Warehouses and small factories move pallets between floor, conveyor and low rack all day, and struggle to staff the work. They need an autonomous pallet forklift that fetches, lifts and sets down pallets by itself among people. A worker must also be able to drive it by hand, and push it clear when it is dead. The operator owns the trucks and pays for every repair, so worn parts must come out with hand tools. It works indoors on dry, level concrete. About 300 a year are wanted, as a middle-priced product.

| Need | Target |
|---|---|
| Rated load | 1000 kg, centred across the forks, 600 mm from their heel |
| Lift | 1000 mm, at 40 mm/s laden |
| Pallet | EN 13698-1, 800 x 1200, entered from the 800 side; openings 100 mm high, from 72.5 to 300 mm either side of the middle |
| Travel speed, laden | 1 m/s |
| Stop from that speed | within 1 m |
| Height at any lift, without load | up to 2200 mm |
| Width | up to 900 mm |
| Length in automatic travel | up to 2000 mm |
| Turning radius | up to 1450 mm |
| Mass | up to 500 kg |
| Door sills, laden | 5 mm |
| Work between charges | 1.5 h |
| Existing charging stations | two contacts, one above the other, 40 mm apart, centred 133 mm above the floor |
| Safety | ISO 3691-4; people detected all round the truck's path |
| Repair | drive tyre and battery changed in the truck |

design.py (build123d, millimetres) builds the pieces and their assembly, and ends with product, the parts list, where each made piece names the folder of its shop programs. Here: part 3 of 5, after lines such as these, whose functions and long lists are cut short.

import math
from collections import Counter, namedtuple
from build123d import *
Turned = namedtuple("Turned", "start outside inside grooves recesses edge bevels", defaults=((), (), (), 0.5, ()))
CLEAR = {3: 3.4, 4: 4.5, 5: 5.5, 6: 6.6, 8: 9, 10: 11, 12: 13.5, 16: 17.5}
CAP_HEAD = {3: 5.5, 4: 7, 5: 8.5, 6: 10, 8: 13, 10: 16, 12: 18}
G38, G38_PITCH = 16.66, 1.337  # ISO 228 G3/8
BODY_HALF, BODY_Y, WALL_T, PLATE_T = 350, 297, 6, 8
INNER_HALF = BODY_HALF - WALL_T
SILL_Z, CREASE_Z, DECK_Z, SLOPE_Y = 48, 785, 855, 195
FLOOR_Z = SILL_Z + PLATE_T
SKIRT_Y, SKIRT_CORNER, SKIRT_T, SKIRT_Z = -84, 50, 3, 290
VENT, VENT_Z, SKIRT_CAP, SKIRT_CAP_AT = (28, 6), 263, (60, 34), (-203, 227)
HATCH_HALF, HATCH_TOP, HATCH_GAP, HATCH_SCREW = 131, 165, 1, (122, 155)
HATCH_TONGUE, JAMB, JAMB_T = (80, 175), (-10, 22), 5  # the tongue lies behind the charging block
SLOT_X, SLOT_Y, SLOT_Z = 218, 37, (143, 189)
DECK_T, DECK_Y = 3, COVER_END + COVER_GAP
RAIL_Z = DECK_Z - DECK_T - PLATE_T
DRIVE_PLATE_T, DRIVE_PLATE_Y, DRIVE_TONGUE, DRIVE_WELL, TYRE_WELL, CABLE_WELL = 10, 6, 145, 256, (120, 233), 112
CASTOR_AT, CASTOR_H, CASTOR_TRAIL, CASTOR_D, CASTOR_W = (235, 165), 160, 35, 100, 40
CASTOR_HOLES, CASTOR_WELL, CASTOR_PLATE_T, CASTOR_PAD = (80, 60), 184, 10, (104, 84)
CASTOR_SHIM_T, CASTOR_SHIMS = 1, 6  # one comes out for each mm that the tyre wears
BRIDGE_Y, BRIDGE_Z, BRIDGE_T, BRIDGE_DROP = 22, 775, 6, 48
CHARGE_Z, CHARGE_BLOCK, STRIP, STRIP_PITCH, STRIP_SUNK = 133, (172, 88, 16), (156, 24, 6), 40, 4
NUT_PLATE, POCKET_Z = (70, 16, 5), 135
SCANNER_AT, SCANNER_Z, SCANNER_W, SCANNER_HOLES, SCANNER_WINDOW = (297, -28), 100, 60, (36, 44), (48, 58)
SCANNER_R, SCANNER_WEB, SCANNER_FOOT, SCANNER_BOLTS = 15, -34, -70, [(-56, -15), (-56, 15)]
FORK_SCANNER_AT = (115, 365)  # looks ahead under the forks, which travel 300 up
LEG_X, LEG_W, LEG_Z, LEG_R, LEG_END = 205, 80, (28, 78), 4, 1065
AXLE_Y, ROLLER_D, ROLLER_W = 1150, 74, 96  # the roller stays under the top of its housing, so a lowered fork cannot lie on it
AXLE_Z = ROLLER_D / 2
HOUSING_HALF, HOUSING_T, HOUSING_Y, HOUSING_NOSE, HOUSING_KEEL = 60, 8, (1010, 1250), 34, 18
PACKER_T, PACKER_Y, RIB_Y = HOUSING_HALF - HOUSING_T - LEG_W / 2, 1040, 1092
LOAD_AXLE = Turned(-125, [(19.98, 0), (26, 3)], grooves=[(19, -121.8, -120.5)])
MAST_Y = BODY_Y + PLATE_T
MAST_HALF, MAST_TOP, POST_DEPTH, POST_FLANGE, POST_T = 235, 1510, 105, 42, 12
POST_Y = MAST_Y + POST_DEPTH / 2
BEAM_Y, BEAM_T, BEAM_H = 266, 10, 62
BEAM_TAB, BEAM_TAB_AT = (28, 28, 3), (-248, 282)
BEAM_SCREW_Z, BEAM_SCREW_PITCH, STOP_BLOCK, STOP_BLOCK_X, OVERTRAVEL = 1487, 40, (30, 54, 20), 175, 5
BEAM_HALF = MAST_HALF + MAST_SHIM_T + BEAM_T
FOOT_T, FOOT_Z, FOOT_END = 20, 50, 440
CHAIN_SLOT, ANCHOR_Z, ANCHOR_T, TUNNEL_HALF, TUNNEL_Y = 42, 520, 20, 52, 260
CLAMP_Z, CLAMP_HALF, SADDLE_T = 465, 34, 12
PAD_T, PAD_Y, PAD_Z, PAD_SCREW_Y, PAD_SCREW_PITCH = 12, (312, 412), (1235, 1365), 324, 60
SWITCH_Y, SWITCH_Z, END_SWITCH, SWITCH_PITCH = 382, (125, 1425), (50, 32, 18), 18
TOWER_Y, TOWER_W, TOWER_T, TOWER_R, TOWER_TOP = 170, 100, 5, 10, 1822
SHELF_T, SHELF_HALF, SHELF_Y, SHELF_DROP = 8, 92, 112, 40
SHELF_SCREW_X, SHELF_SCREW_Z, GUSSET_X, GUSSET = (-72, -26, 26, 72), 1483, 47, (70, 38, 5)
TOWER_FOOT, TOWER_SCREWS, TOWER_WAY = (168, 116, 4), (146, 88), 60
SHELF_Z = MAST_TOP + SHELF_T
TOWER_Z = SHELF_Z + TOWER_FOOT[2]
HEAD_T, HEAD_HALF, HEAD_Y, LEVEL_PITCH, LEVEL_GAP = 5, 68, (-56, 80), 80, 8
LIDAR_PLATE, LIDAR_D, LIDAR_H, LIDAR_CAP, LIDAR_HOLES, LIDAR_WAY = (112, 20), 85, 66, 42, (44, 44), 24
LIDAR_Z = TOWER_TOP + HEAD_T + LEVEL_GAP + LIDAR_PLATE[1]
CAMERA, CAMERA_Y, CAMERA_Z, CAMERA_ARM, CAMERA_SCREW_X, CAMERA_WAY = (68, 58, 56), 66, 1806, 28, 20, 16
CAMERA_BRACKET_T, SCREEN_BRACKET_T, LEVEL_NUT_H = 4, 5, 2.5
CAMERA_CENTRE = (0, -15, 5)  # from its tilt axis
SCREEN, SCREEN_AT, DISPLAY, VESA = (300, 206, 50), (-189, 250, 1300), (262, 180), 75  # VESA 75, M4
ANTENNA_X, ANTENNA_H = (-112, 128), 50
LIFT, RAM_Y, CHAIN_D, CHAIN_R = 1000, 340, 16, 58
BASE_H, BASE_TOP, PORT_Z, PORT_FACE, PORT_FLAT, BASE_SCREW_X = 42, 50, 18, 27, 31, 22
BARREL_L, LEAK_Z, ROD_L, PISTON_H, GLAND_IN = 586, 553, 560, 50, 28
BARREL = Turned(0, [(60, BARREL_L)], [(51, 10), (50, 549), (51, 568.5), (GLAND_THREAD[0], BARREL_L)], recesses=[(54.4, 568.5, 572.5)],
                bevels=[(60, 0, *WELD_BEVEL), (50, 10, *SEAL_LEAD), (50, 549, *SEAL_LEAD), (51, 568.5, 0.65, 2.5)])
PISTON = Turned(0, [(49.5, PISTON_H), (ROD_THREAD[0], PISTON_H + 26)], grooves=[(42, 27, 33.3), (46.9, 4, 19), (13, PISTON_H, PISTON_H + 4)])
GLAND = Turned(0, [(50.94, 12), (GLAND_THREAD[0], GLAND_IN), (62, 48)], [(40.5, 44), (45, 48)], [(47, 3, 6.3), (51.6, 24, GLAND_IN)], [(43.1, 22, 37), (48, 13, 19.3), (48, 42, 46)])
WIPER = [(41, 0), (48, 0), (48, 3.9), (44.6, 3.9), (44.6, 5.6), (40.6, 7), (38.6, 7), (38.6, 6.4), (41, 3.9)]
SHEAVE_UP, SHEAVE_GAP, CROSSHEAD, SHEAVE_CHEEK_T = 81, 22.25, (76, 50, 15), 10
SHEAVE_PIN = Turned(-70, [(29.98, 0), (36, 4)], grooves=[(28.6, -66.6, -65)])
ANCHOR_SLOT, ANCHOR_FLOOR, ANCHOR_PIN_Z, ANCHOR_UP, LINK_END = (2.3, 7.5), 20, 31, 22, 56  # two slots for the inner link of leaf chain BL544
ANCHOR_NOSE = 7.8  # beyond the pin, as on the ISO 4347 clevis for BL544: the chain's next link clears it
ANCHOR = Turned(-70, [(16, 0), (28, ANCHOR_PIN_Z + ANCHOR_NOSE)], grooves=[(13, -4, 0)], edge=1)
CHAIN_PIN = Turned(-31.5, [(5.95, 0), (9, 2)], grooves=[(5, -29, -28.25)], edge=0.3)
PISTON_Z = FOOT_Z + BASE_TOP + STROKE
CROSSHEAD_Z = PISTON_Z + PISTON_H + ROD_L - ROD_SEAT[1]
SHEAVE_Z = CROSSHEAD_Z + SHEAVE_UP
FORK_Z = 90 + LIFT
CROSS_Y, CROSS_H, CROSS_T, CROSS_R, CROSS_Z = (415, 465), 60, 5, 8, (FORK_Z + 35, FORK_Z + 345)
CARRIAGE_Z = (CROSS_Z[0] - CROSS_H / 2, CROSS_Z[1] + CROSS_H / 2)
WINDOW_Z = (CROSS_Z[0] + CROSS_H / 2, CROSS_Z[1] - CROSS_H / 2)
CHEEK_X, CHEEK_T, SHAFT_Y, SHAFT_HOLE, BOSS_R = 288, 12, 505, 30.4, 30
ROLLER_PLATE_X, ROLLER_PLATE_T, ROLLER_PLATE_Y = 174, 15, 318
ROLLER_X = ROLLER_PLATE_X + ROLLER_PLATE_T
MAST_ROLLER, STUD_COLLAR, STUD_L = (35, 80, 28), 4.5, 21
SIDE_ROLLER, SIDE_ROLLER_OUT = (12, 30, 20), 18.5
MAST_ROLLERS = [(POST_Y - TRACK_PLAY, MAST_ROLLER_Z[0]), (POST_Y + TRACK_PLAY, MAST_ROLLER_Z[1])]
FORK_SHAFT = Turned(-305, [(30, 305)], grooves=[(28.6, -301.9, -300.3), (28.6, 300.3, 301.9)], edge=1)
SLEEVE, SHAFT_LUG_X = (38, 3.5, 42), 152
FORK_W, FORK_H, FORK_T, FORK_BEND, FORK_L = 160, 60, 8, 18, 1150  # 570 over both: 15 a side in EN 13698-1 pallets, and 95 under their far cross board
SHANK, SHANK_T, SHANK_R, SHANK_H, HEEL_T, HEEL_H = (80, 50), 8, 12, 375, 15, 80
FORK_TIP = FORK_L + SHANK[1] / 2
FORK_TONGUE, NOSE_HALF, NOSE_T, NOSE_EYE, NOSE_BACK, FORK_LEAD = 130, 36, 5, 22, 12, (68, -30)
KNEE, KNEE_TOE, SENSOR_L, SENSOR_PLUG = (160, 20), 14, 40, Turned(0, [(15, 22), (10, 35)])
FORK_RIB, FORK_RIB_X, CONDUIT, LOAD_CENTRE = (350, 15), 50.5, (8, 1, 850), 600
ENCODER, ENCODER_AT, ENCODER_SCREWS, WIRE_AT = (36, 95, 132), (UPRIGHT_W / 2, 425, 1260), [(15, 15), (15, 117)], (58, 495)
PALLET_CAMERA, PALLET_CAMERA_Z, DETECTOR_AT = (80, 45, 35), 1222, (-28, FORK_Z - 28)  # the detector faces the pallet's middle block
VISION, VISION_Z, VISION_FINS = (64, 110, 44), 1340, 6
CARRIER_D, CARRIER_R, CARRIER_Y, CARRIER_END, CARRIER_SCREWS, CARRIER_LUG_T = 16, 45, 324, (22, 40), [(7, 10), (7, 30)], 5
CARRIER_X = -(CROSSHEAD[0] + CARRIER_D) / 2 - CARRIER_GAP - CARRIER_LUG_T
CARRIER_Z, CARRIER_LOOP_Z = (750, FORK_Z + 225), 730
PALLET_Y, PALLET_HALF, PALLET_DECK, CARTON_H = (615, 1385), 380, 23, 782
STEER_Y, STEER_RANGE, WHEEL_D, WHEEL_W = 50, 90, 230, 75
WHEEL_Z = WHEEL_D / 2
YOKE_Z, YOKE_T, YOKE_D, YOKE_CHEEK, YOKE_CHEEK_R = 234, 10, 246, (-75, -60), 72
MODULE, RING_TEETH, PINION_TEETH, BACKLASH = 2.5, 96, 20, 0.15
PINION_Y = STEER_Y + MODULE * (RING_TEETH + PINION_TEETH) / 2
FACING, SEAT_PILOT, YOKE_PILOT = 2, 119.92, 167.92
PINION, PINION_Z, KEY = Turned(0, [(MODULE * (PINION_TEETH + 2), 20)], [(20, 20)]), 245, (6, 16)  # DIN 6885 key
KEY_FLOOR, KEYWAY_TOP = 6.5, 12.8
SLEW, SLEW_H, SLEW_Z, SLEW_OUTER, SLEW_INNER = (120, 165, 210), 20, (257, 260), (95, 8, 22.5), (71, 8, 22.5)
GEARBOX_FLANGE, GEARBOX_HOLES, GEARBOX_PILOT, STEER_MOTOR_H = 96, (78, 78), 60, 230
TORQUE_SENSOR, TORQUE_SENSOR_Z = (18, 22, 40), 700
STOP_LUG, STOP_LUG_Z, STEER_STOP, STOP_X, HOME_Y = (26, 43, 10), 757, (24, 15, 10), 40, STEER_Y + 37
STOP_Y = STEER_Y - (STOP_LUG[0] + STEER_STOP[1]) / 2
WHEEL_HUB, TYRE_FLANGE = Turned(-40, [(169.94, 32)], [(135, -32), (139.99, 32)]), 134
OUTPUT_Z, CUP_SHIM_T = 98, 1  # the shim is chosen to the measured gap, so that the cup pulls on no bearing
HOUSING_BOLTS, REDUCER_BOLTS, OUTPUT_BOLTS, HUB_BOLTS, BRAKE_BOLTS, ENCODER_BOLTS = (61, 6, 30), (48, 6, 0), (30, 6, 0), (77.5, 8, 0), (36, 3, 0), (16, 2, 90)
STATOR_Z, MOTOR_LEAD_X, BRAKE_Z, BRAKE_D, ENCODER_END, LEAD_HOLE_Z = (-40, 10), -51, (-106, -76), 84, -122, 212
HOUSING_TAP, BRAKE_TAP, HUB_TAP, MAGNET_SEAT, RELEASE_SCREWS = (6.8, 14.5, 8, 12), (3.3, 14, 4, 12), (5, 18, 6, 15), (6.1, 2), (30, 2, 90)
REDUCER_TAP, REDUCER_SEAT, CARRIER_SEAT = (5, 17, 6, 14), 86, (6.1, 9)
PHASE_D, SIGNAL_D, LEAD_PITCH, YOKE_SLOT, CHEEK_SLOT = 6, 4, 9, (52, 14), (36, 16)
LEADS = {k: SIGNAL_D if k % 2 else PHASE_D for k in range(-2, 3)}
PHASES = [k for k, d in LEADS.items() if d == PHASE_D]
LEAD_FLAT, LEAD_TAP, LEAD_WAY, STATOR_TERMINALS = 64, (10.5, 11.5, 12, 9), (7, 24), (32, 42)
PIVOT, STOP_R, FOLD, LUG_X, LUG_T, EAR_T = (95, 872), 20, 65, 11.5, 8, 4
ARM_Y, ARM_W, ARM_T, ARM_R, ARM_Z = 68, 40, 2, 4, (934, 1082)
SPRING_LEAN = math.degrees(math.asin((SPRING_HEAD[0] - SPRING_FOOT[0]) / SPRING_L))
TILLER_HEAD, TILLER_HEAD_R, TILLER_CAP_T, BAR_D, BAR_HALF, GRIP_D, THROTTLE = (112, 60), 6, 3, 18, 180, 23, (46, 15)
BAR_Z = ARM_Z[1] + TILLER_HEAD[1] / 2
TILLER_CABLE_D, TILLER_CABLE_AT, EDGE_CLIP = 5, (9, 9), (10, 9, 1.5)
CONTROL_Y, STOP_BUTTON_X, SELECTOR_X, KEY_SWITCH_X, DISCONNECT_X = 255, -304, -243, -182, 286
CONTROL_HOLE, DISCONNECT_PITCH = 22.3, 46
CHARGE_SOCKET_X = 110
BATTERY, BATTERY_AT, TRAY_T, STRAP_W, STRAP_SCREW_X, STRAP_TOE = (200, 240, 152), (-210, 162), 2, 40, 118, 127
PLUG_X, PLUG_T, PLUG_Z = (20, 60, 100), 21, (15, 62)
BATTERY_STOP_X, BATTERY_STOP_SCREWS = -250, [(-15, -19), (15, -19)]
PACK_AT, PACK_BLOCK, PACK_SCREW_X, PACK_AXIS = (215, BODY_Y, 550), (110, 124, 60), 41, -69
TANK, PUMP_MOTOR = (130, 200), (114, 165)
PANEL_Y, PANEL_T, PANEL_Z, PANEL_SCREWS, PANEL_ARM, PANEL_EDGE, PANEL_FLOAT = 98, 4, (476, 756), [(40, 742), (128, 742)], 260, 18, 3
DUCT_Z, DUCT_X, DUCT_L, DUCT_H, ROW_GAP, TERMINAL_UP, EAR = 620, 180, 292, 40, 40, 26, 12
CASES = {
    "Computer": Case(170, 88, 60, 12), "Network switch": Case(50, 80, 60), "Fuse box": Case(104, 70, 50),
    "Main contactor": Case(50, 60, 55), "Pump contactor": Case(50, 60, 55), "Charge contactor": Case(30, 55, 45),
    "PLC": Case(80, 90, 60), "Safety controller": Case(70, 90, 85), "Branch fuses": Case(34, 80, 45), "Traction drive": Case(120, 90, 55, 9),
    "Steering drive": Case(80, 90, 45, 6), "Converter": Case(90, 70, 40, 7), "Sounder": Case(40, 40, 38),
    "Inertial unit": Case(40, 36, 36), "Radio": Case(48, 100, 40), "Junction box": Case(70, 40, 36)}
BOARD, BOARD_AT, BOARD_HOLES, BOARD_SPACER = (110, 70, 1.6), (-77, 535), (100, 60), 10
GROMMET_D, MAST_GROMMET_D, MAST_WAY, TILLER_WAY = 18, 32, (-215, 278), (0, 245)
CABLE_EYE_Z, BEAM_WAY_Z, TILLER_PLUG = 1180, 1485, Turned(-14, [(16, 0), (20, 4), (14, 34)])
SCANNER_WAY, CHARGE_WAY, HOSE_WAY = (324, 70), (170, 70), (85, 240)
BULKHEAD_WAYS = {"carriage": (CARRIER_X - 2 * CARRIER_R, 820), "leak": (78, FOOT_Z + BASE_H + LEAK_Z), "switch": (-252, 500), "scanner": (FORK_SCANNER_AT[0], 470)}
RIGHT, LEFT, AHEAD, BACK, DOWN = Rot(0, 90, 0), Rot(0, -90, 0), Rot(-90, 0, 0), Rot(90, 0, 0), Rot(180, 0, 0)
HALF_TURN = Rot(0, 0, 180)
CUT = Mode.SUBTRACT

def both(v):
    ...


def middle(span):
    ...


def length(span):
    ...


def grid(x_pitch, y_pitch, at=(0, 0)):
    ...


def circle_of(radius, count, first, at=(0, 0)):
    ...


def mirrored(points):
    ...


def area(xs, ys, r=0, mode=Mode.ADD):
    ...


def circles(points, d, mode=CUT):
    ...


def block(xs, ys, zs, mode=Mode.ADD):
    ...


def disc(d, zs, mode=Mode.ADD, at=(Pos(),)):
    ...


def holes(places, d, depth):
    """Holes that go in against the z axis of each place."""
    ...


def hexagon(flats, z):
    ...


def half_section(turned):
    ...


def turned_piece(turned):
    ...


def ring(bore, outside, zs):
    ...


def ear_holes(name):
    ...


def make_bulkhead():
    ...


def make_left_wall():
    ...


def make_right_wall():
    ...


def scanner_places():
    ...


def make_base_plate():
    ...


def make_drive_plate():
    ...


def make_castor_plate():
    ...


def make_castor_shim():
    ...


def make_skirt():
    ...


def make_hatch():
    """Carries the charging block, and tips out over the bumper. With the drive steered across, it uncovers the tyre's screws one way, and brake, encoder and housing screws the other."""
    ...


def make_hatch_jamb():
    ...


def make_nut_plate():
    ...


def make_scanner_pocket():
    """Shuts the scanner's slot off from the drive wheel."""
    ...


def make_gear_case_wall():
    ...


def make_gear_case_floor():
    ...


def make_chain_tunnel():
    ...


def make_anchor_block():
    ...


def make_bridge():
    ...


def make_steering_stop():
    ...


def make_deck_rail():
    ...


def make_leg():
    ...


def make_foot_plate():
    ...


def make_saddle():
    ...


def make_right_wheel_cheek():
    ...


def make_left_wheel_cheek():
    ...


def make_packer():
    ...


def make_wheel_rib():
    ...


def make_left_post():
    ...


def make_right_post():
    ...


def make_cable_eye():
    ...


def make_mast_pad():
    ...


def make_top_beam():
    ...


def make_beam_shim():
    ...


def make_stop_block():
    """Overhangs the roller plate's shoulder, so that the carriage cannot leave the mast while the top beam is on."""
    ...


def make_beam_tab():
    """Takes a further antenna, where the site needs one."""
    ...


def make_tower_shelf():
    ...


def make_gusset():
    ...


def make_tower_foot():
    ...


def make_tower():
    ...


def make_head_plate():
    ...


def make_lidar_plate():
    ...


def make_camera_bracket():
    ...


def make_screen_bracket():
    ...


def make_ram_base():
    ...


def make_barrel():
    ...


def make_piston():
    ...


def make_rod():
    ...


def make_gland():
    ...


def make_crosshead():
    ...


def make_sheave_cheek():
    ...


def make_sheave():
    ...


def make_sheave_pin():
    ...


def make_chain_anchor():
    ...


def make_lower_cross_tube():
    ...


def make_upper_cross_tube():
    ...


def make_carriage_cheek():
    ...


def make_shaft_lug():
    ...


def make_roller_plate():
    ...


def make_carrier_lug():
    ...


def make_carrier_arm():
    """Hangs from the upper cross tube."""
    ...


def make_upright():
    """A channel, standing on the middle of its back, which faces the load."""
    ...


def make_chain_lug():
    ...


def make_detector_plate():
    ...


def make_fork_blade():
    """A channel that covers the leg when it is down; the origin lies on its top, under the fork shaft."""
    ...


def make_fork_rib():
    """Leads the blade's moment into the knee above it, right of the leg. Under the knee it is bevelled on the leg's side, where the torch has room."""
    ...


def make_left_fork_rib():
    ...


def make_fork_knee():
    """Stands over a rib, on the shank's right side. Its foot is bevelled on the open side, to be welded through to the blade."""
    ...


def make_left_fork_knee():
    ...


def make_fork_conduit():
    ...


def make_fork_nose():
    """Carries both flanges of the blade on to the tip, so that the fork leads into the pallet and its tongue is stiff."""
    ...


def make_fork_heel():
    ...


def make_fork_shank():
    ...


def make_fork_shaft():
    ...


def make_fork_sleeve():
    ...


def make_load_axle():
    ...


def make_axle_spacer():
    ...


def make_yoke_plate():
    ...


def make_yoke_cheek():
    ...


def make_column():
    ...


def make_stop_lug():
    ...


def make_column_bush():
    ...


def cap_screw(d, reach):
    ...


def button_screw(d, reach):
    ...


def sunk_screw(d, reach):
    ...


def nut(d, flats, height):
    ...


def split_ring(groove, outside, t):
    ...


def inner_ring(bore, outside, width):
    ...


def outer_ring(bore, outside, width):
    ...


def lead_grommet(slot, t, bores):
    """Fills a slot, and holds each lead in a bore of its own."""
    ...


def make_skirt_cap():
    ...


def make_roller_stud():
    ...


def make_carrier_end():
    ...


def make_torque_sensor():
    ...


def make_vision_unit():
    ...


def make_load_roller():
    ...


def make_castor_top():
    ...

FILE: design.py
def make_castor_fork():
    axle = (CASTOR_TRAIL, CASTOR_D / 2 - CASTOR_H)
    with BuildPart() as p:
        with BuildSketch(Plane.YZ):
            Polygon((-22, -14), (-22, -28), (axle[0] - 10, axle[1] - 13), (axle[0] + 14, axle[1] - 13), (axle[0] + 14, axle[1] + 10), (22, -14), align=None)
        extrude(amount=CASTOR_W / 2 + 6, both=True)
        block(both(CASTOR_W / 2 + 1), both(CASTOR_D), (-CASTOR_H, 0), CUT)
        disc(70, (-23.9, -12))
        Hole(20.1 / 2)
        disc(12, both(CASTOR_W / 2 + 9), at=[Pos(0, *axle) * RIGHT])
    return p.part


def make_castor_wheel():
    with BuildPart() as p:
        disc(CASTOR_D, both(CASTOR_W / 2))
        fillet(p.edges().filter_by(GeomType.CIRCLE), 5)
        disc(26, both(CASTOR_W / 2 + 0.8))
        Hole(12.1 / 2)
    return p.part


def make_tyre():
    with BuildPart() as p:
        disc(WHEEL_D, both(WHEEL_W / 2))
        fillet(p.edges().filter_by(GeomType.CIRCLE), 8)
        Hole(TYRE_FLANGE / 2)
        disc(170, (-WHEEL_W, WHEEL_HUB.outside[-1][1]), CUT)
        with Locations(*circle_of(*HUB_BOLTS)):
            Hole(CLEAR[6] / 2)
    return p.part


def slew_ring(bore, outside, bolts):
    with BuildPart() as p:
        disc(outside, (0, SLEW_H))
        Hole(bore / 2)
        with Locations(*circle_of(*bolts)):
            Hole(8 / 2)
    return p.part


def make_steering_motor():
    with BuildPart() as p:
        with BuildSketch():
            RectangleRounded(GEARBOX_FLANGE, GEARBOX_FLANGE, 8)
            circles(grid(*GEARBOX_HOLES), CLEAR[6])
        extrude(amount=10)
        disc(GEARBOX_PILOT, (-6, 0))
        chamfer(p.edges().sort_by(Axis.Z)[0], 1)
        disc(80, (10, 100))
        with BuildSketch(Plane.XY.offset(100)):
            RectangleRounded(60, 60, 7)
        extrude(amount=STEER_MOTOR_H - 110)
        disc(14, (STEER_MOTOR_H - 10, STEER_MOTOR_H), at=mirrored([(14, 0)]))
        disc(25.06, (-6, 60), CUT)
        disc(40.1, (19.95, 40.05), CUT)
    return p.part


def make_steering_shaft():
    low = PINION_Z - SKIRT_Z
    with BuildPart() as p:
        revolve(half_section(Turned(low + 0.5, [(19.98, low + 20), (25, 20), (40, 40), (25, 59)])), Axis.Z)
        block((KEY_FLOOR, KEYWAY_TOP), both(KEY[0] / 2), (low + 2, low + 2 + KEY[1]), CUT)
        holes([Pos(Z=low) * DOWN], 6, 18)
    return p.part


def make_key():
    with BuildPart() as p:
        Box(KEY[0], KEY[0], KEY[1], align=(Align.MIN, Align.CENTER, Align.MIN))
    return p.part


def make_stator():
    with BuildPart() as p:
        disc(96, STATOR_Z)
        Hole(56 / 2)
        block([-r for r in STATOR_TERMINALS], both(max(PHASES) * LEAD_PITCH + PHASE_D / 2), (MOTOR_LEAD_X - 4, STATOR_Z[0]))
    return p.part


def make_reducer_case():
    with BuildPart() as p:
        revolve(half_section(Turned(32, [(116, 92)], [(60, 35.5), (26.1, 69.95), (84.1, 84.05), (80.06, 92)])), Axis.Z)
        with Locations(*[(*at, 92) for at in circle_of(*REDUCER_BOLTS)]):
            CounterBoreHole(CLEAR[6] / 2, CAP_HEAD[6] / 2 + 0.5, 92 - REDUCER_SEAT)
    return p.part


def make_reducer_output():
    with BuildPart() as p:
        revolve(half_section(Turned(70, [(84, 84), (80, OUTPUT_Z), (31.97, 104)])), Axis.Z)
        holes([(*at, OUTPUT_Z) for at in circle_of(*OUTPUT_BOLTS)], 8, 15)
    return p.part


def flatted_hub(outside, bore, flat, zs):
    with BuildPart() as p:
        with BuildSketch(Plane.XY.offset(zs[0])):
            Circle(outside / 2)
            Circle(bore / 2, mode=CUT)
            area((flat + 0.01, bore / 2), both(bore / 2))
        extrude(amount=length(zs))
    return p.part


def make_brake():
    release_screw = cap_screw(4, 12)
    with BuildPart() as p:
        revolve(half_section(Turned(BRAKE_Z[0], [(BRAKE_D, BRAKE_Z[1])], [(18, -90.2), (60, -81.8), (18, BRAKE_Z[1])])), Axis.Z)
        with Locations(*circle_of(*BRAKE_BOLTS)):
            Hole(CLEAR[4] / 2, 2 * abs(BRAKE_Z[0]))
        holes([Pos(*at, BRAKE_Z[0]) * DOWN for at in circle_of(*ENCODER_BOLTS)], 3, 10)
        # Run in, its two release screws draw the armature back, and a dead truck can be pushed.
        with Locations(*[Pos(*at, BRAKE_Z[0] - 2) * DOWN for at in circle_of(*RELEASE_SCREWS)]):
            add(release_screw)
    return p.part

def make_motor_encoder():
    with BuildPart() as p:
        disc(42, (ENCODER_END, BRAKE_Z[0]))
        holes([(0, 0, BRAKE_Z[0])], 14, 6)
        holes([(*at, BRAKE_Z[0]) for at in circle_of(*ENCODER_BOLTS)], CLEAR[3], BRAKE_Z[0] - ENCODER_END)
    return p.part


def make_u_bolt():
    end = BODY_Y - RAM_Y - 12
    with BuildPart() as p:
        with BuildLine() as path:
            CenterArc((0, 0), CLAMP_HALF, 0, 180)
            for x in both(CLAMP_HALF):
                Line((x, 0), (x, end))
        with BuildSketch(Plane((CLAMP_HALF, end, 0), z_dir=(0, 1, 0))):
            Circle(8 / 2)
        sweep(path=path.wire())
    return p.part


def fitting(thread, reach, flats, nipple, bore):
    with BuildPart() as p:
        extrude(hexagon(flats, 0), 7)
        disc(thread, (-reach, 0))
        disc(nipple[0], (0, nipple[1]))
        Hole(bore / 2)
    return p.part


def make_o_ring():
    with BuildPart() as p:
        Torus((47 + 2.5) / 2, 2.5 / 2)
    return p.part


def make_wiper():
    with BuildPart() as p:
        with BuildSketch(Plane.XZ):
            Polygon(*[(d / 2, z) for d, z in WIPER], align=None)
        revolve(axis=Axis.Z)
    return p.part


def make_end_link():
    with BuildPart() as p:
        with BuildSketch(Plane.YZ):
            area(both(7.5), (-7.5, LINK_END - ANCHOR_PIN_Z), 7)
            Circle(6.05 / 2, mode=CUT)
        extrude(amount=ANCHOR_SLOT[1] - 0.2, both=True)
        block(both(ANCHOR_SLOT[0] + 0.2), both(8), (-8, ANCHOR_NOSE + 0.5), CUT)
    return p.part


def make_wire_eye():
    with BuildPart() as p:
        disc(6, (-12, 0))
        disc(14, (0, 5))
        with Locations(Pos(Z=12) * BACK):
            Torus(7, 2.5)
    return p.part


def make_power_pack():
    width, depth, height = PACK_BLOCK
    axis = [(0, PACK_AXIS)]
    with BuildPart() as p:
        disc(TANK[0], (-height / 2 - TANK[1], -height / 2), at=axis)
        disc(PUMP_MOTOR[0], (height / 2, height / 2 + PUMP_MOTOR[1]), at=axis)
        fillet(p.edges().group_by(Axis.Z)[0] + p.edges().group_by(Axis.Z)[-1], 10)
        block(both(width / 2), (-depth, 0), both(height / 2))
        # Motor terminals, lowering valve and filler cap
        disc(10, (0, PUMP_MOTOR[0] / 2 + 6), at=[Pos(x, PACK_AXIS, 160) * BACK for x in both(20)])
        disc(34, (0, 50), at=[Pos(width / 2, PACK_AXIS) * RIGHT])
        disc(28, (0, TANK[0] / 2 + 18), at=[Pos(0, PACK_AXIS, -92) * BACK])
        holes([Pos(x, 0) * AHEAD for x in both(PACK_SCREW_X)], 10, 20)
        holes([Pos(-width / 2, HOSE_WAY[1] - BODY_Y, -10) * LEFT], G38, 16)
        holes([Pos(-width / 2, -25, 18) * LEFT], 5, 8)
        holes([Pos(Y=-depth) * BACK], 10, 12)
    return p.part


def make_battery():
    with BuildPart() as p:
        block(both(BATTERY[0] / 2), both(BATTERY[1] / 2), (0, BATTERY[2]))
        fillet(p.edges(), 4)
        # Socket and handle
        face = -BATTERY[1] / 2
        block(PLUG_X[:2], (face - PLUG_T, face), PLUG_Z)
        block(both(60), (face - 32, face), (105, 120))
        block(both(50), (face - 24, face), (105, 120), CUT)
    return p.part


def make_battery_plug():
    with BuildPart() as p:
        block(PLUG_X[1:], (-PLUG_T, -1), PLUG_Z)
    return p.part


def cased_unit(name):
    width, height, depth, fins = CASES[name]
    with BuildPart() as p:
        with BuildSketch():
            area(both(width / 2), (8, 8 + height), 3)
        extrude(amount=depth)
        block(both(width / 2 + EAR), (height / 2, height / 2 + 16), (0, 3))
        block(both(width / 2 - 1), (0, 12), (TERMINAL_UP - 8, TERMINAL_UP + 8))
        holes([at * Pos(Z=3) for at in ear_holes(name)], CLEAR[4], 3)
        if fins:
            with Locations((0, 8 + height / 2, depth)), GridLocations(width / (fins + 1), 0, fins, 1):
                Box(7, height, 16, mode=CUT)
    return p.part


def make_board_spacer():
    with BuildPart() as p:
        extrude(hexagon(5.5, 0), BOARD_SPACER)
        disc(3, (-5, 0))
        holes([(0, 0, BOARD_SPACER)], 3, 7)
    return p.part


def make_scanner():
    with BuildPart() as p:
        with BuildSketch():
            RectangleRounded(SCANNER_W, SCANNER_W, SCANNER_R)
        extrude(amount=SLOT_Z[0] - SCANNER_Z)
        # The window tapers, so that it does not mirror the beam.
        with Locations((0, 0, middle(SLOT_Z) - SCANNER_Z)):
            Cone(SCANNER_WINDOW[0] / 2, SCANNER_WINDOW[1] / 2, length(SLOT_Z))
        holes([Pos(*at) * DOWN for at in grid(*SCANNER_HOLES)], 4, 9)
    return p.part


def make_lidar():
    with BuildPart() as p:
        disc(LIDAR_D, (0, LIDAR_H))
        block((20, LIDAR_D / 2 + 4), (0, 26), (0, 32))
        holes([Pos(*at) * DOWN for at in grid(*LIDAR_HOLES)], 4, 12)
    return p.part


def make_obstacle_camera():
    with BuildPart() as p:
        with Locations(CAMERA_CENTRE):
            Box(*CAMERA)
        fillet(p.edges(), 2)
        holes([Pos(X=s * CAMERA[0] / 2) * Rot(0, s * 90, 0) for s in both(1)], 5, 10)
    return p.part


def make_pallet_camera():
    with BuildPart() as p:
        with BuildSketch():
            RectangleRounded(*PALLET_CAMERA[:2], 8)
        extrude(amount=PALLET_CAMERA[2])
        holes([(x, 0, PALLET_CAMERA[2]) for x in (-24, 0, 24)], 14, 1.5)
        holes([Pos(x, 0) * DOWN for x in both(CAMERA_SCREW_X)], 4, 8)
    return p.part


def make_height_encoder():
    width, depth, height = ENCODER
    with BuildPart() as p:
        with BuildSketch(Plane.YZ):
            area((0, depth), (0, height), 8)
            circles(ENCODER_SCREWS, CLEAR[4])
        extrude(amount=width)
        block((width - 1, width), (28, 68), (45, 112), CUT)
    return p.part


def threaded_sensor(d, reach, flats):
    with BuildPart() as p:
        disc(d, (-reach, 6))
        extrude(hexagon(flats, 0), 4)
    return p.part


def make_end_switch():
    reach, height, depth = END_SWITCH
    with BuildPart() as p:
        with BuildSketch():
            area(both(height / 2), (CROSS_Y[0] - 3 - SWITCH_Y - reach, CROSS_Y[0] - 3 - SWITCH_Y), 3)
            circles([(x, 0) for x in both(SWITCH_PITCH / 2)], CLEAR[4])
        extrude(amount=depth)
    return p.part


def make_screen():
    width, height, depth = SCREEN
    with BuildPart() as p:
        with BuildSketch():
            RectangleRounded(width, height, 3)
        extrude(amount=depth)
        block(both(DISPLAY[0] / 2), both(DISPLAY[1] / 2), (depth - 3, depth), CUT)
        holes([Pos(*at) * DOWN for at in grid(VESA, VESA)], 4, 9)
        holes([Pos(x, height / 2, depth / 2) * AHEAD for x in ANTENNA_X], 6, 8)
    return p.part


def make_antenna():
    return turned_piece(Turned(-6, [(6, 0), (8, 5), (5, ANTENNA_H)]))


def panel_switch(*head):
    """A switch with an M22 neck through the deck, and these steps above it."""
    return turned_piece(Turned(-45, [(20, -16), (22, 0), *head]))


def make_switch_key():
    with BuildPart() as p:
        with BuildSketch(Plane.XZ):
            area(both(4), (0, 14))
            area(both(9), (8, 32), 7)
        extrude(amount=1.2, both=True)
    return p.part


def make_disconnect():
    with BuildPart() as p:
        with BuildSketch():
            RectangleRounded(60, 44, 4)
        extrude(amount=-75)
        disc(21, (0, DECK_T + 16))
        disc(8, (0, DECK_T + 30))
        holes([(x, 0) for x in both(DISCONNECT_PITCH / 2)], 5, 10)
    return p.part


def make_disconnect_knob():
    with BuildPart() as p:
        with BuildSketch(Plane.XZ) as s:
            Polygon((0, 0), (14, 0), (17, 34), (31, 36), (31, 45), (0, 47), align=None)
            fillet(s.vertices().group_by(Axis.X)[-1], 3)
        revolve(axis=Axis.Z)
        holes([DOWN], 8, 17)
    return p.part


def make_stop_head():
    with BuildPart() as p:
        with BuildSketch(Plane.XZ) as s:
            Polygon((0, 0), (12, 0), (12, 8), (16, 12), (16, 30), (0, 30), align=None)
            fillet(s.vertices().group_by(Axis.X)[-1], 2)
        revolve(axis=Axis.Z)
    return p.part


def make_throttle():
    with BuildPart() as p:
        revolve(half_section(Turned(0, [THROTTLE], [(BAR_D + 0.1, THROTTLE[1])], edge=1.5)), Axis.Z)
        holes([Pos(0, THROTTLE[0] / 2, THROTTLE[1] / 2) * AHEAD], 4, THROTTLE[0] / 2)
    return p.part


def make_grip():
    reach = BAR_HALF - TILLER_HEAD[0] / 2 - TILLER_CAP_T - THROTTLE[1] - 1
    with BuildPart() as p:
        disc(GRIP_D, (-reach, 5))
        fillet(p.edges().group_by(Axis.Z)[-1], 4)
        holes([(0, 0)], BAR_D - 0.6, reach)
    return p.part


def make_gas_spring_tube():
    with BuildPart() as p:
        disc(15, (-112, -10))
        disc(8, (-10, 0))
        disc(11, both(ARM_W / 2 - ARM_T - 0.3), at=[RIGHT])
        disc(6.1, both(ARM_W), CUT, [RIGHT])
        disc(6.06, (-112, -100), CUT)
        disc(12.06, (-100, -14), CUT)
    return p.part


def make_gas_spring_rod():
    with BuildPart() as p:
        disc(6, (0, 110))
        disc(12, (106, 114))
        disc(11, both(LUG_X - 0.3), at=[RIGHT])
        disc(6.1, both(ARM_W), CUT, [RIGHT])
    return p.part


def make_pallet():
    """Open-bottomed, with the underside of its deck at z = 0."""
    board, half, low = PALLET_DECK / 2, length(PALLET_Y) / 2, LIFT - FORK_Z + 1
    rows = [(-PALLET_HALF, 80 - PALLET_HALF), both(55), (PALLET_HALF - 80, PALLET_HALF)]
    with BuildPart() as p:
        for xs in rows:
            block(xs, both(half), (low, low + 15))
        for ys in [(-half, 80 - half), both(40), (half - 80, half)]:
            block(both(PALLET_HALF), ys, (0, board))
            for xs in rows:
                block(xs, ys, (low, 0))
        with Locations((0, 0, 1.5 * board)), GridLocations((PALLET_HALF - 55) / 2, 0, 5, 1):
            Box(110, 2 * half, board)
    return p.part


def make_carton():
    with BuildPart() as p:
        block(both(PALLET_HALF), both(length(PALLET_Y) / 2), (0, CARTON_H))
        block(both(PALLET_HALF - 3), both(length(PALLET_Y) / 2 - 3), (3, CARTON_H - 3), CUT)
    return p.part


def make_display():
    with BuildPart() as p:
        block(both(DISPLAY[0] / 2), both(DISPLAY[1] / 2), (0, 2))
    return p.part


if __name__ == "__main__":
    count = Counter()

    def put(name, piece, *places):
        count[name] += len(places)
        return [place * piece for place in places]

    def bolted(frame, bolts, z, turn=Rot()):
        return [frame * Pos(*at, z) * turn for at in circle_of(*bolts)]

    def outward(x, y, z):
        """A place on each side, the left one first, with z pointing out."""
        return [Pos(-x, y, z) * LEFT, Pos(x, y, z) * RIGHT]

    def pair(x, y, z, left=Rot()):
        return [Pos(-x, y, z) * left, Pos(x, y, z)]

    def on(frames, *steps):
        return [frame * step for frame in frames for step in steps]

    flip = Rot(0, 180, 0)
    steer = Pos(0, STEER_Y)
    hub = Pos(0, STEER_Y, WHEEL_Z) * RIGHT
    pinion = Pos(0, PINION_Y) * Rot(0, 0, 180 / PINION_TEETH)
    ram = Pos(0, RAM_Y)
    piston = ram * Pos(Z=PISTON_Z)
    gland = ram * Pos(Z=FOOT_Z + BASE_H + BARREL_L - GLAND_IN)
    sheave = ram * Pos(Z=SHEAVE_Z) * RIGHT
    sheave_pin = sheave * Pos(Z=SHEAVE_GAP + SHEAVE_CHEEK_T)
    anchors = [Pos(0, RAM_Y - CHAIN_R, ANCHOR_Z + ANCHOR_T), Pos(0, RAM_Y + CHAIN_R, CARRIAGE_Z[0])]
    chain_pins = on(anchors, Pos(ANCHOR.outside[-1][0] / 2, 0, ANCHOR_UP + ANCHOR_PIN_Z) * RIGHT)
    battery_face = Pos(BATTERY_AT[0], BATTERY_AT[1] - BATTERY[1] / 2, SKIRT_Z + TRAY_T)
    battery_stop = Pos(BATTERY_STOP_X, battery_face.position.Y, SKIRT_Z)
    axles = outward(LEG_X, AXLE_Y, AXLE_Z)
    castors = pair(*CASTOR_AT, CASTOR_H)
    scanner_feet = [*on(scanner_places(), Pos(Z=FLOOR_Z)), Pos(*FORK_SCANNER_AT, FOOT_Z)]
    scanners = on(scanner_feet, Pos(Z=SCANNER_Z - FLOOR_Z))
    studs = [at for y, z in MAST_ROLLERS for at in outward(ROLLER_X, y, z)]
    side_rollers = on(studs, Pos(Z=SIDE_ROLLER_OUT) * AHEAD)
    carrier_ends = [Pos(x, CARRIER_Y, z) for x, z in zip((CARRIER_X - 2 * CARRIER_R, CARRIER_X), CARRIER_Z)]
    forks = pair(LEG_X, SHAFT_Y, FORK_Z)
    left_rib, right_rib = pair(FORK_RIB_X, -SHANK[1] / 2, -FORK_T)
    left_knee, right_knee = pair((SHANK[0] + KNEE[1]) / 2, 0, 0)
    noses = on(forks, Pos(0, FORK_TIP - NOSE_BACK, -FORK_T))
    tip_sensors = on(noses, Pos(Z=-NOSE_EYE) * AHEAD)
    tower = Pos(0, TOWER_Y)
    levellers = [tower * Pos(*at) for at in grid(LEVEL_PITCH, LEVEL_PITCH)]
    screen = Pos(*SCREEN_AT) * BACK
    charger = Pos(0, SKIRT_Y, CHARGE_Z) * BACK
    strips = [charger * Pos(0, y, CHARGE_BLOCK[2] - STRIP_SUNK + STRIP[2]) for y in both(STRIP_PITCH / 2)]
    end_switches = [Pos(-MAST_HALF, SWITCH_Y, z) * LEFT for z in SWITCH_Z]
    board = Pos(BOARD_AT[0], PANEL_Y, BOARD_AT[1]) * BACK
    pivot_pin = Pos(ARM_W / 2 + EAR_T, *PIVOT) * RIGHT
    throttles = outward(TILLER_HEAD[0] / 2 + TILLER_CAP_T, ARM_Y, BAR_Z)
    belly = Pos(0, ARM_Y, BAR_Z + TILLER_HEAD[1] / 2)
    cable_clip = Pos(0, ARM_Y, ARM_Z[0]) * Pos(*TILLER_CABLE_AT)
    lean = Rot(-SPRING_LEAN, 0, 0)
    controls = [Pos(x, CONTROL_Y, DECK_Z) for x in (STOP_BUTTON_X, SELECTOR_X, KEY_SWITCH_X, CHARGE_SOCKET_X)]
    disconnect = Pos(DISCONNECT_X, CONTROL_Y, DECK_Z)
    pack_side = PACK_AT[0] - PACK_BLOCK[0] / 2
    pressure_sensor = Pos(*PACK_AT) * Pos(Y=-PACK_BLOCK[1]) * BACK
    b6204, b6003, b6306, b61822 = (20, 47, 14), (17, 35, 10), (30, 72, 19), (110, 140, 16)
    roller_seats = on(axles, Pos(Z=-ROLLER_W / 2), Pos(Z=ROLLER_W / 2 - 14))
    sheave_seats = on([sheave], Pos(Z=-20), Pos(Z=1))
    rotor_seats = on([hub], Pos(Z=-66), Pos(Z=20))
    hub_seats = on([hub], Pos(Z=-32), Pos(Z=16))

    assembly = Compound(children=[
        *put("Bulkhead", make_bulkhead(), Pos(Y=BODY_Y)),  # Bulkhead
        *put("Base plate", make_base_plate(), Pos(Z=FLOOR_Z)),  # Base plate
        *put("Left wall", make_left_wall(), Pos(X=-INNER_HALF)),  # Left wall
        *put("Right wall", make_right_wall(), Pos(X=INNER_HALF)),  # Right wall
        *put("Castor plate", make_castor_plate(), *pair(*CASTOR_AT, CASTOR_H + CASTOR_SHIMS * CASTOR_SHIM_T + CASTOR_PLATE_T / 2, flip)),  # Castor plate
        *put("Drive plate", make_drive_plate(), Pos(Z=SKIRT_Z)),  # Drive plate
        *put("Skirt", make_skirt(), Pos()),  # Skirt
        *put("Skirt cap", make_skirt_cap(), Pos(SKIRT_CAP_AT[0], SKIRT_Y, SKIRT_CAP_AT[1]) * BACK),  # Skirt cap
        *put("Hatch jamb", make_hatch_jamb(), *pair(HATCH_SCREW[0], SKIRT_Y + SKIRT_T + JAMB_T / 2, 0, HALF_TURN)),  # Hatch jamb
        *put("Hatch", make_hatch(), Pos()),  # Hatch
        *put("Hatch screw", button_screw(5, 10), *on(pair(HATCH_SCREW[0], SKIRT_Y, HATCH_SCREW[1]), BACK)),  # Hatch screw
        *put("Nut plate", make_nut_plate(), charger * Pos(Z=-SKIRT_T)),  # Nut plate
        *put("Scanner pocket", make_scanner_pocket(), *pair(0, 0, POCKET_Z, flip)),  # Scanner pocket
        *put("Gear case wall", make_gear_case_wall(), *pair(0, 0, middle((YOKE_Z, SKIRT_Z - DRIVE_PLATE_T)), flip)),  # Gear case wall
        *put("Gear case floor", make_gear_case_floor(), Pos(Z=YOKE_Z)),  # Gear case floor
        *put("Anchor block", make_anchor_block(), Pos(0, RAM_Y - CHAIN_R, ANCHOR_Z)),  # Anchor block
        *put("Chain tunnel", make_chain_tunnel(), Pos(0, BODY_Y, ANCHOR_Z)),  # Chain tunnel
        *put("Bridge", make_bridge(), Pos(Z=BRIDGE_Z)),  # Bridge
        *put("Deck rail", make_deck_rail(), Pos(Z=RAIL_Z)),  # Deck rail
        *put("Leg", make_leg(), *pair(LEG_X, MAST_Y, middle(LEG_Z))),  # Leg
        *put("Foot plate", make_foot_plate(), ram * Pos(Z=FOOT_Z)),  # Foot plate
        *put("Saddle", make_saddle(), ram * Pos(Z=CLAMP_Z)),  # Saddle
        *put("Left post", make_left_post(), Pos(-MAST_HALF, POST_Y, LEG_Z[1]) * Rot(0, 0, -90)),  # Left post
        *put("Right post", make_right_post(), Pos(MAST_HALF, POST_Y, LEG_Z[1]) * Rot(0, 0, 90)),  # Right post
        *put("Mast pad", make_mast_pad(), Pos(X=-MAST_HALF)),  # Mast pad
        *put("Cable eye", make_cable_eye(), Pos(*MAST_WAY, CABLE_EYE_Z)),  # Cable eye
        *put("Packer", make_packer(), *on(pair(LEG_X, PACKER_Y, middle(LEG_Z)), *pair((LEG_W + PACKER_T) / 2, 0, 0))),  # Packer
        *put("Left wheel cheek", make_left_wheel_cheek(), *pair(LEG_X, AXLE_Y, AXLE_Z)),  # Left wheel cheek
        *put("Right wheel cheek", make_right_wheel_cheek(), *pair(LEG_X, AXLE_Y, AXLE_Z)),  # Right wheel cheek
        *put("Wheel rib", make_wheel_rib(), *pair(LEG_X, RIB_Y, middle(LEG_Z))),  # Wheel rib
        *put("Load roller", make_load_roller(), *axles),  # Load roller
        *put("Roller bearing inner", inner_ring(*b6204), *roller_seats),  # Roller bearing inner
        *put("Roller bearing outer", outer_ring(*b6204), *roller_seats),  # Roller bearing outer
        *put("Axle spacer", make_axle_spacer(), *on(axles, DOWN * Pos(Z=ROLLER_W / 2), Pos(Z=ROLLER_W / 2))),  # Axle spacer
        *put("Load axle", make_load_axle(), *on(axles, Pos(Z=HOUSING_HALF))),  # Load axle
        *put("Axle circlip", split_ring(19, 26, 1.2), *on(axles, Pos(Z=HOUSING_HALF + LOAD_AXLE.grooves[0][1] + 0.05))),  # Axle circlip
        *put("Castor shim", make_castor_shim(), *on(castors, *[Pos(Z=k * CASTOR_SHIM_T) for k in range(CASTOR_SHIMS)])),  # Castor shim
        *put("Castor top", make_castor_top(), *castors),  # Castor top
        *put("Castor fork", make_castor_fork(), *castors),  # Castor fork
        *put("Castor wheel", make_castor_wheel(), *on(castors, Pos(0, CASTOR_TRAIL, CASTOR_D / 2 - CASTOR_H) * RIGHT)),  # Castor wheel
        *put("Castor screw", cap_screw(8, 20), *on(castors, *[Pos(*at, -5) * DOWN for at in grid(*CASTOR_HOLES)])),  # Castor screw
        *put("Ram base", make_ram_base(), ram * Pos(Z=FOOT_Z)),  # Ram base
        *put("Ram screw", sunk_screw(8, 35), *on(pair(BASE_SCREW_X, RAM_Y, FOOT_Z - FOOT_T), DOWN)),  # Ram screw
        *put("Barrel", make_barrel(), ram * Pos(Z=FOOT_Z + BASE_H)),  # Barrel
        *put("Piston", make_piston(), piston),  # Piston
        *put("Piston seal", ring(42, 51, (0, 5.5)), piston * Pos(Z=PISTON.grooves[0][1] + 0.4)),  # Piston seal
        *put("Piston guide ring", split_ring(PISTON.grooves[1][0], 49.96, 14.8), piston * Pos(Z=PISTON.grooves[1][1] + 0.1)),  # Piston guide ring
        *put("Rod", make_rod(), piston * Pos(Z=PISTON_H)),  # Rod
        *put("Gland", make_gland(), gland),  # Gland
        *put("Gland O ring", make_o_ring(), gland * Pos(Z=middle(GLAND.grooves[0][1:]))),  # Gland O ring
        *put("Rod guide ring", split_ring(40.04, GLAND.recesses[0][0], 14.8), gland * Pos(Z=GLAND.recesses[0][1] + 0.1)),  # Rod guide ring
        *put("Rod seal", ring(39, 48, (0, 5.5)), gland * Pos(Z=GLAND.recesses[1][1] + 0.4)),  # Rod seal
        *put("Wiper", make_wiper(), gland * Pos(Z=GLAND.recesses[2][1])),  # Wiper
        *put("U bolt", make_u_bolt(), ram * Pos(Z=CLAMP_Z)),  # U bolt
        *put("U bolt nut", nut(8, 13, 6.8), *on(pair(CLAMP_HALF, BODY_Y, CLAMP_Z), BACK)),  # U bolt nut
        *put("Pressure fitting", fitting(G38, 11, 22, (15, 34), 8), ram * Pos(0, -PORT_FACE, FOOT_Z + PORT_Z) * BACK, Pos(pack_side, HOSE_WAY[1], PACK_AT[2] - 10) * LEFT),  # Pressure fitting
        *put("Leak fitting", fitting(5, 4, 10, (9, 18), 2.5), ram * Pos(BARREL.outside[0][0] / 2, 0, BULKHEAD_WAYS["leak"][1]) * RIGHT, Pos(pack_side, BODY_Y - 25, PACK_AT[2] + 18) * LEFT),  # Leak fitting
        *put("Crosshead", make_crosshead(), ram * Pos(Z=CROSSHEAD_Z)),  # Crosshead
        *put("Crosshead screw", cap_screw(12, 30), ram * Pos(Z=CROSSHEAD_Z + CROSSHEAD[2])),  # Crosshead screw
        *put("Sheave cheek", make_sheave_cheek(), *pair(SHEAVE_GAP, RAM_Y, SHEAVE_Z, HALF_TURN)),  # Sheave cheek
        *put("Sheave", make_sheave(), sheave),  # Sheave
        *put("Sheave bearing inner", inner_ring(*b6306), *sheave_seats),  # Sheave bearing inner
        *put("Sheave bearing outer", outer_ring(*b6306), *sheave_seats),  # Sheave bearing outer
        *put("Sheave shim", ring(30.1, 42, (0, 2)), *on([sheave], Pos(Z=-22), Pos(Z=20), Pos(Z=-1))),  # Sheave shim
        *put("Sheave pin", make_sheave_pin(), sheave_pin),  # Sheave pin
        *put("Sheave circlip", split_ring(28.6, 37, 1.5), sheave_pin * Pos(Z=SHEAVE_PIN.grooves[0][1] + 0.05)),  # Sheave circlip
        *put("Chain anchor", make_chain_anchor(), *on(anchors, Pos(Z=ANCHOR_UP))),  # Chain anchor
        *put("Anchor nut", nut(16, 24, 14.8), *on(anchors, Pos(Z=-ANCHOR_T) * DOWN)),  # Anchor nut
        *put("Anchor lock nut", nut(16, 24, 8), *anchors),  # Anchor lock nut
        *put("Chain end link", make_end_link(), *on(anchors, Pos(Z=ANCHOR_UP + ANCHOR_PIN_Z))),  # Chain end link
        *put("Chain pin", turned_piece(CHAIN_PIN), *chain_pins),  # Chain pin
        *put("Chain pin clip", split_ring(5, 11, 0.7), *on(chain_pins, Pos(Z=CHAIN_PIN.grooves[0][1] + 0.02))),  # Chain pin clip
        *put("Lower cross tube", make_lower_cross_tube(), Pos(0, middle(CROSS_Y), CROSS_Z[0])),  # Lower cross tube
        *put("Upper cross tube", make_upper_cross_tube(), Pos(0, middle(CROSS_Y), CROSS_Z[1])),  # Upper cross tube
        *put("Carriage cheek", make_carriage_cheek(), *pair(CHEEK_X + CHEEK_T / 2, SHAFT_Y, CROSS_Z[1])),  # Carriage cheek
        *put("Shaft lug", make_shaft_lug(), *pair(SHAFT_LUG_X + CHEEK_T / 2 + 0.5, SHAFT_Y, CROSS_Z[1])),  # Shaft lug
        *put("Roller plate", make_roller_plate(), *pair(ROLLER_PLATE_X + ROLLER_PLATE_T / 2, 0, 0)),  # Roller plate
        *put("Upright", make_upright(), Pos(0, CROSS_Y[1], WINDOW_Z[0]) * HALF_TURN),  # Upright
        *put("Chain lug", make_chain_lug(), anchors[1]),  # Chain lug
        *put("Detector plate", make_detector_plate(), Pos(DETECTOR_AT[0], CROSS_Y[1], DETECTOR_AT[1])),  # Detector plate
        *put("Carrier arm", make_carrier_arm(), carrier_ends[1] * Pos(X=CARRIER_D / 2)),  # Carrier arm
        *put("Carrier lug", make_carrier_lug(), carrier_ends[0] * Pos(X=CARRIER_D / 2)),  # Carrier lug

        *put("Energy chain end", make_carrier_end(), *carrier_ends),  # Energy chain end
        *put("Energy chain screw", cap_screw(4, 20), *on(carrier_ends, *[Pos(-CARRIER_D / 2, *at) * LEFT for at in CARRIER_SCREWS])),  # Energy chain screw
        *put("Mast roller inner", make_roller_stud(), *studs),  # Mast roller inner
        *put("Mast roller outer", outer_ring(*MAST_ROLLER), *on(studs, Pos(Z=STUD_COLLAR))),  # Mast roller outer
        *put("Side roller", ring(SIDE_ROLLER[0] + 0.05, SIDE_ROLLER[1], both(SIDE_ROLLER[2] / 2)), *side_rollers),  # Side roller
        *put("Fork blade", make_fork_blade(), *forks),  # Fork blade
        *put("Fork shank", make_fork_shank(), *forks),  # Fork shank
        *put("Fork heel", make_fork_heel(), *on(forks, Pos(Y=-SHANK[1] / 2))),  # Fork heel
        *put("Fork rib", make_fork_rib(), *on(forks, right_rib)),  # Fork rib
        *put("Left fork rib", make_left_fork_rib(), *on(forks, left_rib)),  # Left fork rib
        *put("Fork knee", make_fork_knee(), *on(forks, right_knee)),  # Fork knee
        *put("Left fork knee", make_left_fork_knee(), *on(forks, left_knee)),  # Left fork knee
        *put("Fork conduit", make_fork_conduit(), *on(pair(LEG_X - FORK_LEAD[0], SHAFT_Y - SHANK[1] / 2, FORK_Z + FORK_LEAD[1]), AHEAD)),  # Fork conduit
        *put("Fork nose", make_fork_nose(), *noses),  # Fork nose
        *put("Fork tip sensor", threaded_sensor(18, SENSOR_L, 24), *tip_sensors),  # Fork tip sensor
        *put("Fork tip plug", turned_piece(SENSOR_PLUG), *on(tip_sensors, Pos(Z=-SENSOR_L) * DOWN)),  # Fork tip plug
        *put("Fork shaft", make_fork_shaft(), Pos(0, SHAFT_Y, CROSS_Z[1]) * RIGHT),  # Fork shaft
        *put("Fork sleeve", make_fork_sleeve(), *outward(CHEEK_X - SLEEVE[2] - 0.5, SHAFT_Y, CROSS_Z[1])),  # Fork sleeve
        *put("Shaft circlip", split_ring(28.6, 37, 1.5), *outward(FORK_SHAFT.grooves[1][1] + 0.05, SHAFT_Y, CROSS_Z[1])),  # Shaft circlip
        *put("Pallet detector", threaded_sensor(18, SENSOR_L, 24), Pos(DETECTOR_AT[0], CROSS_Y[1] + NOSE_T, DETECTOR_AT[1]) * AHEAD),  # Pallet detector
        *put("Pallet camera", make_pallet_camera(), Pos(0, CROSS_Y[1], PALLET_CAMERA_Z) * AHEAD),  # Pallet camera
        *put("Pallet camera screw", cap_screw(4, 10), *on(pair(CAMERA_SCREW_X, CROSS_Y[1] - CROSS_T, PALLET_CAMERA_Z), BACK)),  # Pallet camera screw
        *put("Vision unit", make_vision_unit(), Pos(0, CROSS_Y[1] - CROSS_T, VISION_Z) * BACK),  # Vision unit
        *put("Vision unit screw", cap_screw(4, 10), *on(pair(CAMERA_SCREW_X, CROSS_Y[1], VISION_Z), AHEAD)),  # Vision unit screw
        *put("Height encoder", make_height_encoder(), Pos(*ENCODER_AT)),  # Height encoder
        *put("Height encoder screw", cap_screw(4, 40), *[Pos(*ENCODER_AT) * Pos(ENCODER[0], *at) * RIGHT for at in ENCODER_SCREWS]),  # Height encoder screw
        *put("Wire eye", make_wire_eye(), Pos(*WIRE_AT, FOOT_Z)),  # Wire eye
        *put("End switch", make_end_switch(), *end_switches),  # End switch
        *put("End switch screw", cap_screw(4, 25), *on(end_switches, *pair(SWITCH_PITCH / 2, 0, END_SWITCH[2]))),  # End switch screw
        *put("Top beam", make_top_beam(), Pos(0, POST_Y, MAST_TOP)),  # Top beam
        *put("Beam shim", make_beam_shim(), *pair(MAST_HALF, POST_Y, BEAM_SCREW_Z, HALF_TURN)),  # Beam shim
        *put("Stop block", make_stop_block(), *pair(STOP_BLOCK_X, BEAM_Y + BEAM_T, MAST_TOP)),  # Stop block
        *put("Beam tab", make_beam_tab(), Pos(*BEAM_TAB_AT, MAST_TOP - BEAM_H)),  # Beam tab
        *put("Beam screw", sunk_screw(10, 22), *[at for y in both(BEAM_SCREW_PITCH / 2) for at in outward(BEAM_HALF, POST_Y + y, BEAM_SCREW_Z)]),  # Beam screw
        *put("Tower shelf", make_tower_shelf(), tower * Pos(Z=SHELF_Z)),  # Tower shelf
        *put("Gusset", make_gusset(), *pair(GUSSET_X, BEAM_Y - SHELF_T, MAST_TOP)),  # Gusset
        *put("Shelf screw", cap_screw(8, 18), *[Pos(x, BEAM_Y + BEAM_T, SHELF_SCREW_Z) * AHEAD for x in SHELF_SCREW_X]),  # Shelf screw
        *put("Tower foot", make_tower_foot(), tower * Pos(Z=SHELF_Z)),  # Tower foot
        *put("Tower screw", button_screw(6, 16), *[tower * Pos(*at, TOWER_Z) for at in grid(*TOWER_SCREWS)]),  # Tower screw
        *put("Tower", make_tower(), tower * Pos(Z=TOWER_Z)),  # Tower
        *put("Head plate", make_head_plate(), tower * Pos(Z=TOWER_TOP)),  # Head plate
        *put("Levelling lock nut", nut(5, 8, LEVEL_NUT_H), *on(levellers, Pos(Z=TOWER_TOP + HEAD_T))),  # Levelling lock nut
        *put("Levelling nut", nut(5, 8, LEVEL_NUT_H), *on(levellers, Pos(Z=LIDAR_Z - LIDAR_PLATE[1]) * DOWN)),  # Levelling nut
        *put("Lidar plate", make_lidar_plate(), tower * Pos(Z=LIDAR_Z)),  # Lidar plate
        *put("Levelling screw", button_screw(5, 35), *on(levellers, Pos(Z=LIDAR_Z))),  # Levelling screw
        *put("Lidar", make_lidar(), tower * Pos(Z=LIDAR_Z)),  # Lidar
        *put("Lidar window", turned_piece(Turned(0, [(LIDAR_D, LIDAR_CAP)], edge=1)), tower * Pos(Z=LIDAR_Z + LIDAR_H)),  # Lidar window
        *put("Lidar screw", cap_screw(4, 30), *[tower * Pos(*at, LIDAR_Z - LIDAR_PLATE[1]) * DOWN for at in grid(*LIDAR_HOLES)]),  # Lidar screw
        *put("Camera bracket", make_camera_bracket(), Pos(0, CAMERA_Y, CAMERA_Z)),  # Camera bracket
        *put("Camera bracket screw", button_screw(5, 10), *on(pair(CAMERA_SCREW_X, TOWER_Y - TOWER_W / 2 - CAMERA_BRACKET_T, CAMERA_Z), BACK)),  # Camera bracket screw
        *put("Obstacle camera", make_obstacle_camera(), Pos(0, CAMERA_Y, CAMERA_Z)),  # Obstacle camera
        *put("Camera screw", button_screw(5, 12), *outward(CAMERA[0] / 2 + CAMERA_BRACKET_T, CAMERA_Y, CAMERA_Z)),  # Camera screw
        *put("Screen bracket", make_screen_bracket(), Pos(*SCREEN_AT)),  # Screen bracket
        *put("Screen bracket screw", cap_screw(6, 16), *[Pos(-MAST_HALF - PAD_T - SCREEN_BRACKET_T, PAD_SCREW_Y, SCREEN_AT[2] + z) * LEFT for z in both(PAD_SCREW_PITCH / 2)]),  # Screen bracket screw
        *put("Screen", make_screen(), screen),  # Screen
        *put("Screen glass", make_display(), screen * Pos(Z=SCREEN[2] - 3)),  # Screen glass
        *put("Screen screw", cap_screw(4, 12), *[screen * Pos(*at, -SCREEN_BRACKET_T) * DOWN for at in grid(VESA, VESA)]),  # Screen screw
        *put("Antenna", make_antenna(), *[screen * Pos(x, SCREEN[1] / 2, SCREEN[2] / 2) * AHEAD for x in ANTENNA_X]),  # Antenna
        *put("Yoke plate", make_yoke_plate(), steer * Pos(Z=YOKE_Z)),  # Yoke plate
        *put("Yoke cheek", make_yoke_cheek(), hub * Pos(Z=YOKE_CHEEK[0])),  # Yoke cheek
        *put("Yoke grommet", lead_grommet(YOKE_SLOT, YOKE_T + FACING, [(k * LEAD_PITCH, d) for k, d in LEADS.items()]), steer * Pos(MOTOR_LEAD_X, 0, YOKE_Z)),  # Yoke grommet
        *put("Cheek grommet", lead_grommet(CHEEK_SLOT, length(YOKE_CHEEK), mirrored([(LEAD_PITCH, 6)])), hub * Pos(WHEEL_Z - LEAD_HOLE_Z, 0, YOKE_CHEEK[0])),  # Cheek grommet
        *put("Column", make_column(), steer * Pos(Z=YOKE_Z)),  # Column
        *put("Stop lug", make_stop_lug(), steer * Pos(Z=STOP_LUG_Z)),  # Stop lug
        *put("Torque sensor", make_torque_sensor(), steer * Pos(Z=TORQUE_SENSOR_Z)),  # Torque sensor
        *put("Steering stop", make_steering_stop(), *pair(STOP_X, STOP_Y, BRIDGE_Z - BRIDGE_T - STEER_STOP[2] / 2)),  # Steering stop
        *put("Home sensor", threaded_sensor(8, BRIDGE_T + 0.5, 13), Pos(0, HOME_Y, BRIDGE_Z)),  # Home sensor
        *put("Column bush", make_column_bush(), steer * Pos(Z=BRIDGE_Z)),  # Column bush
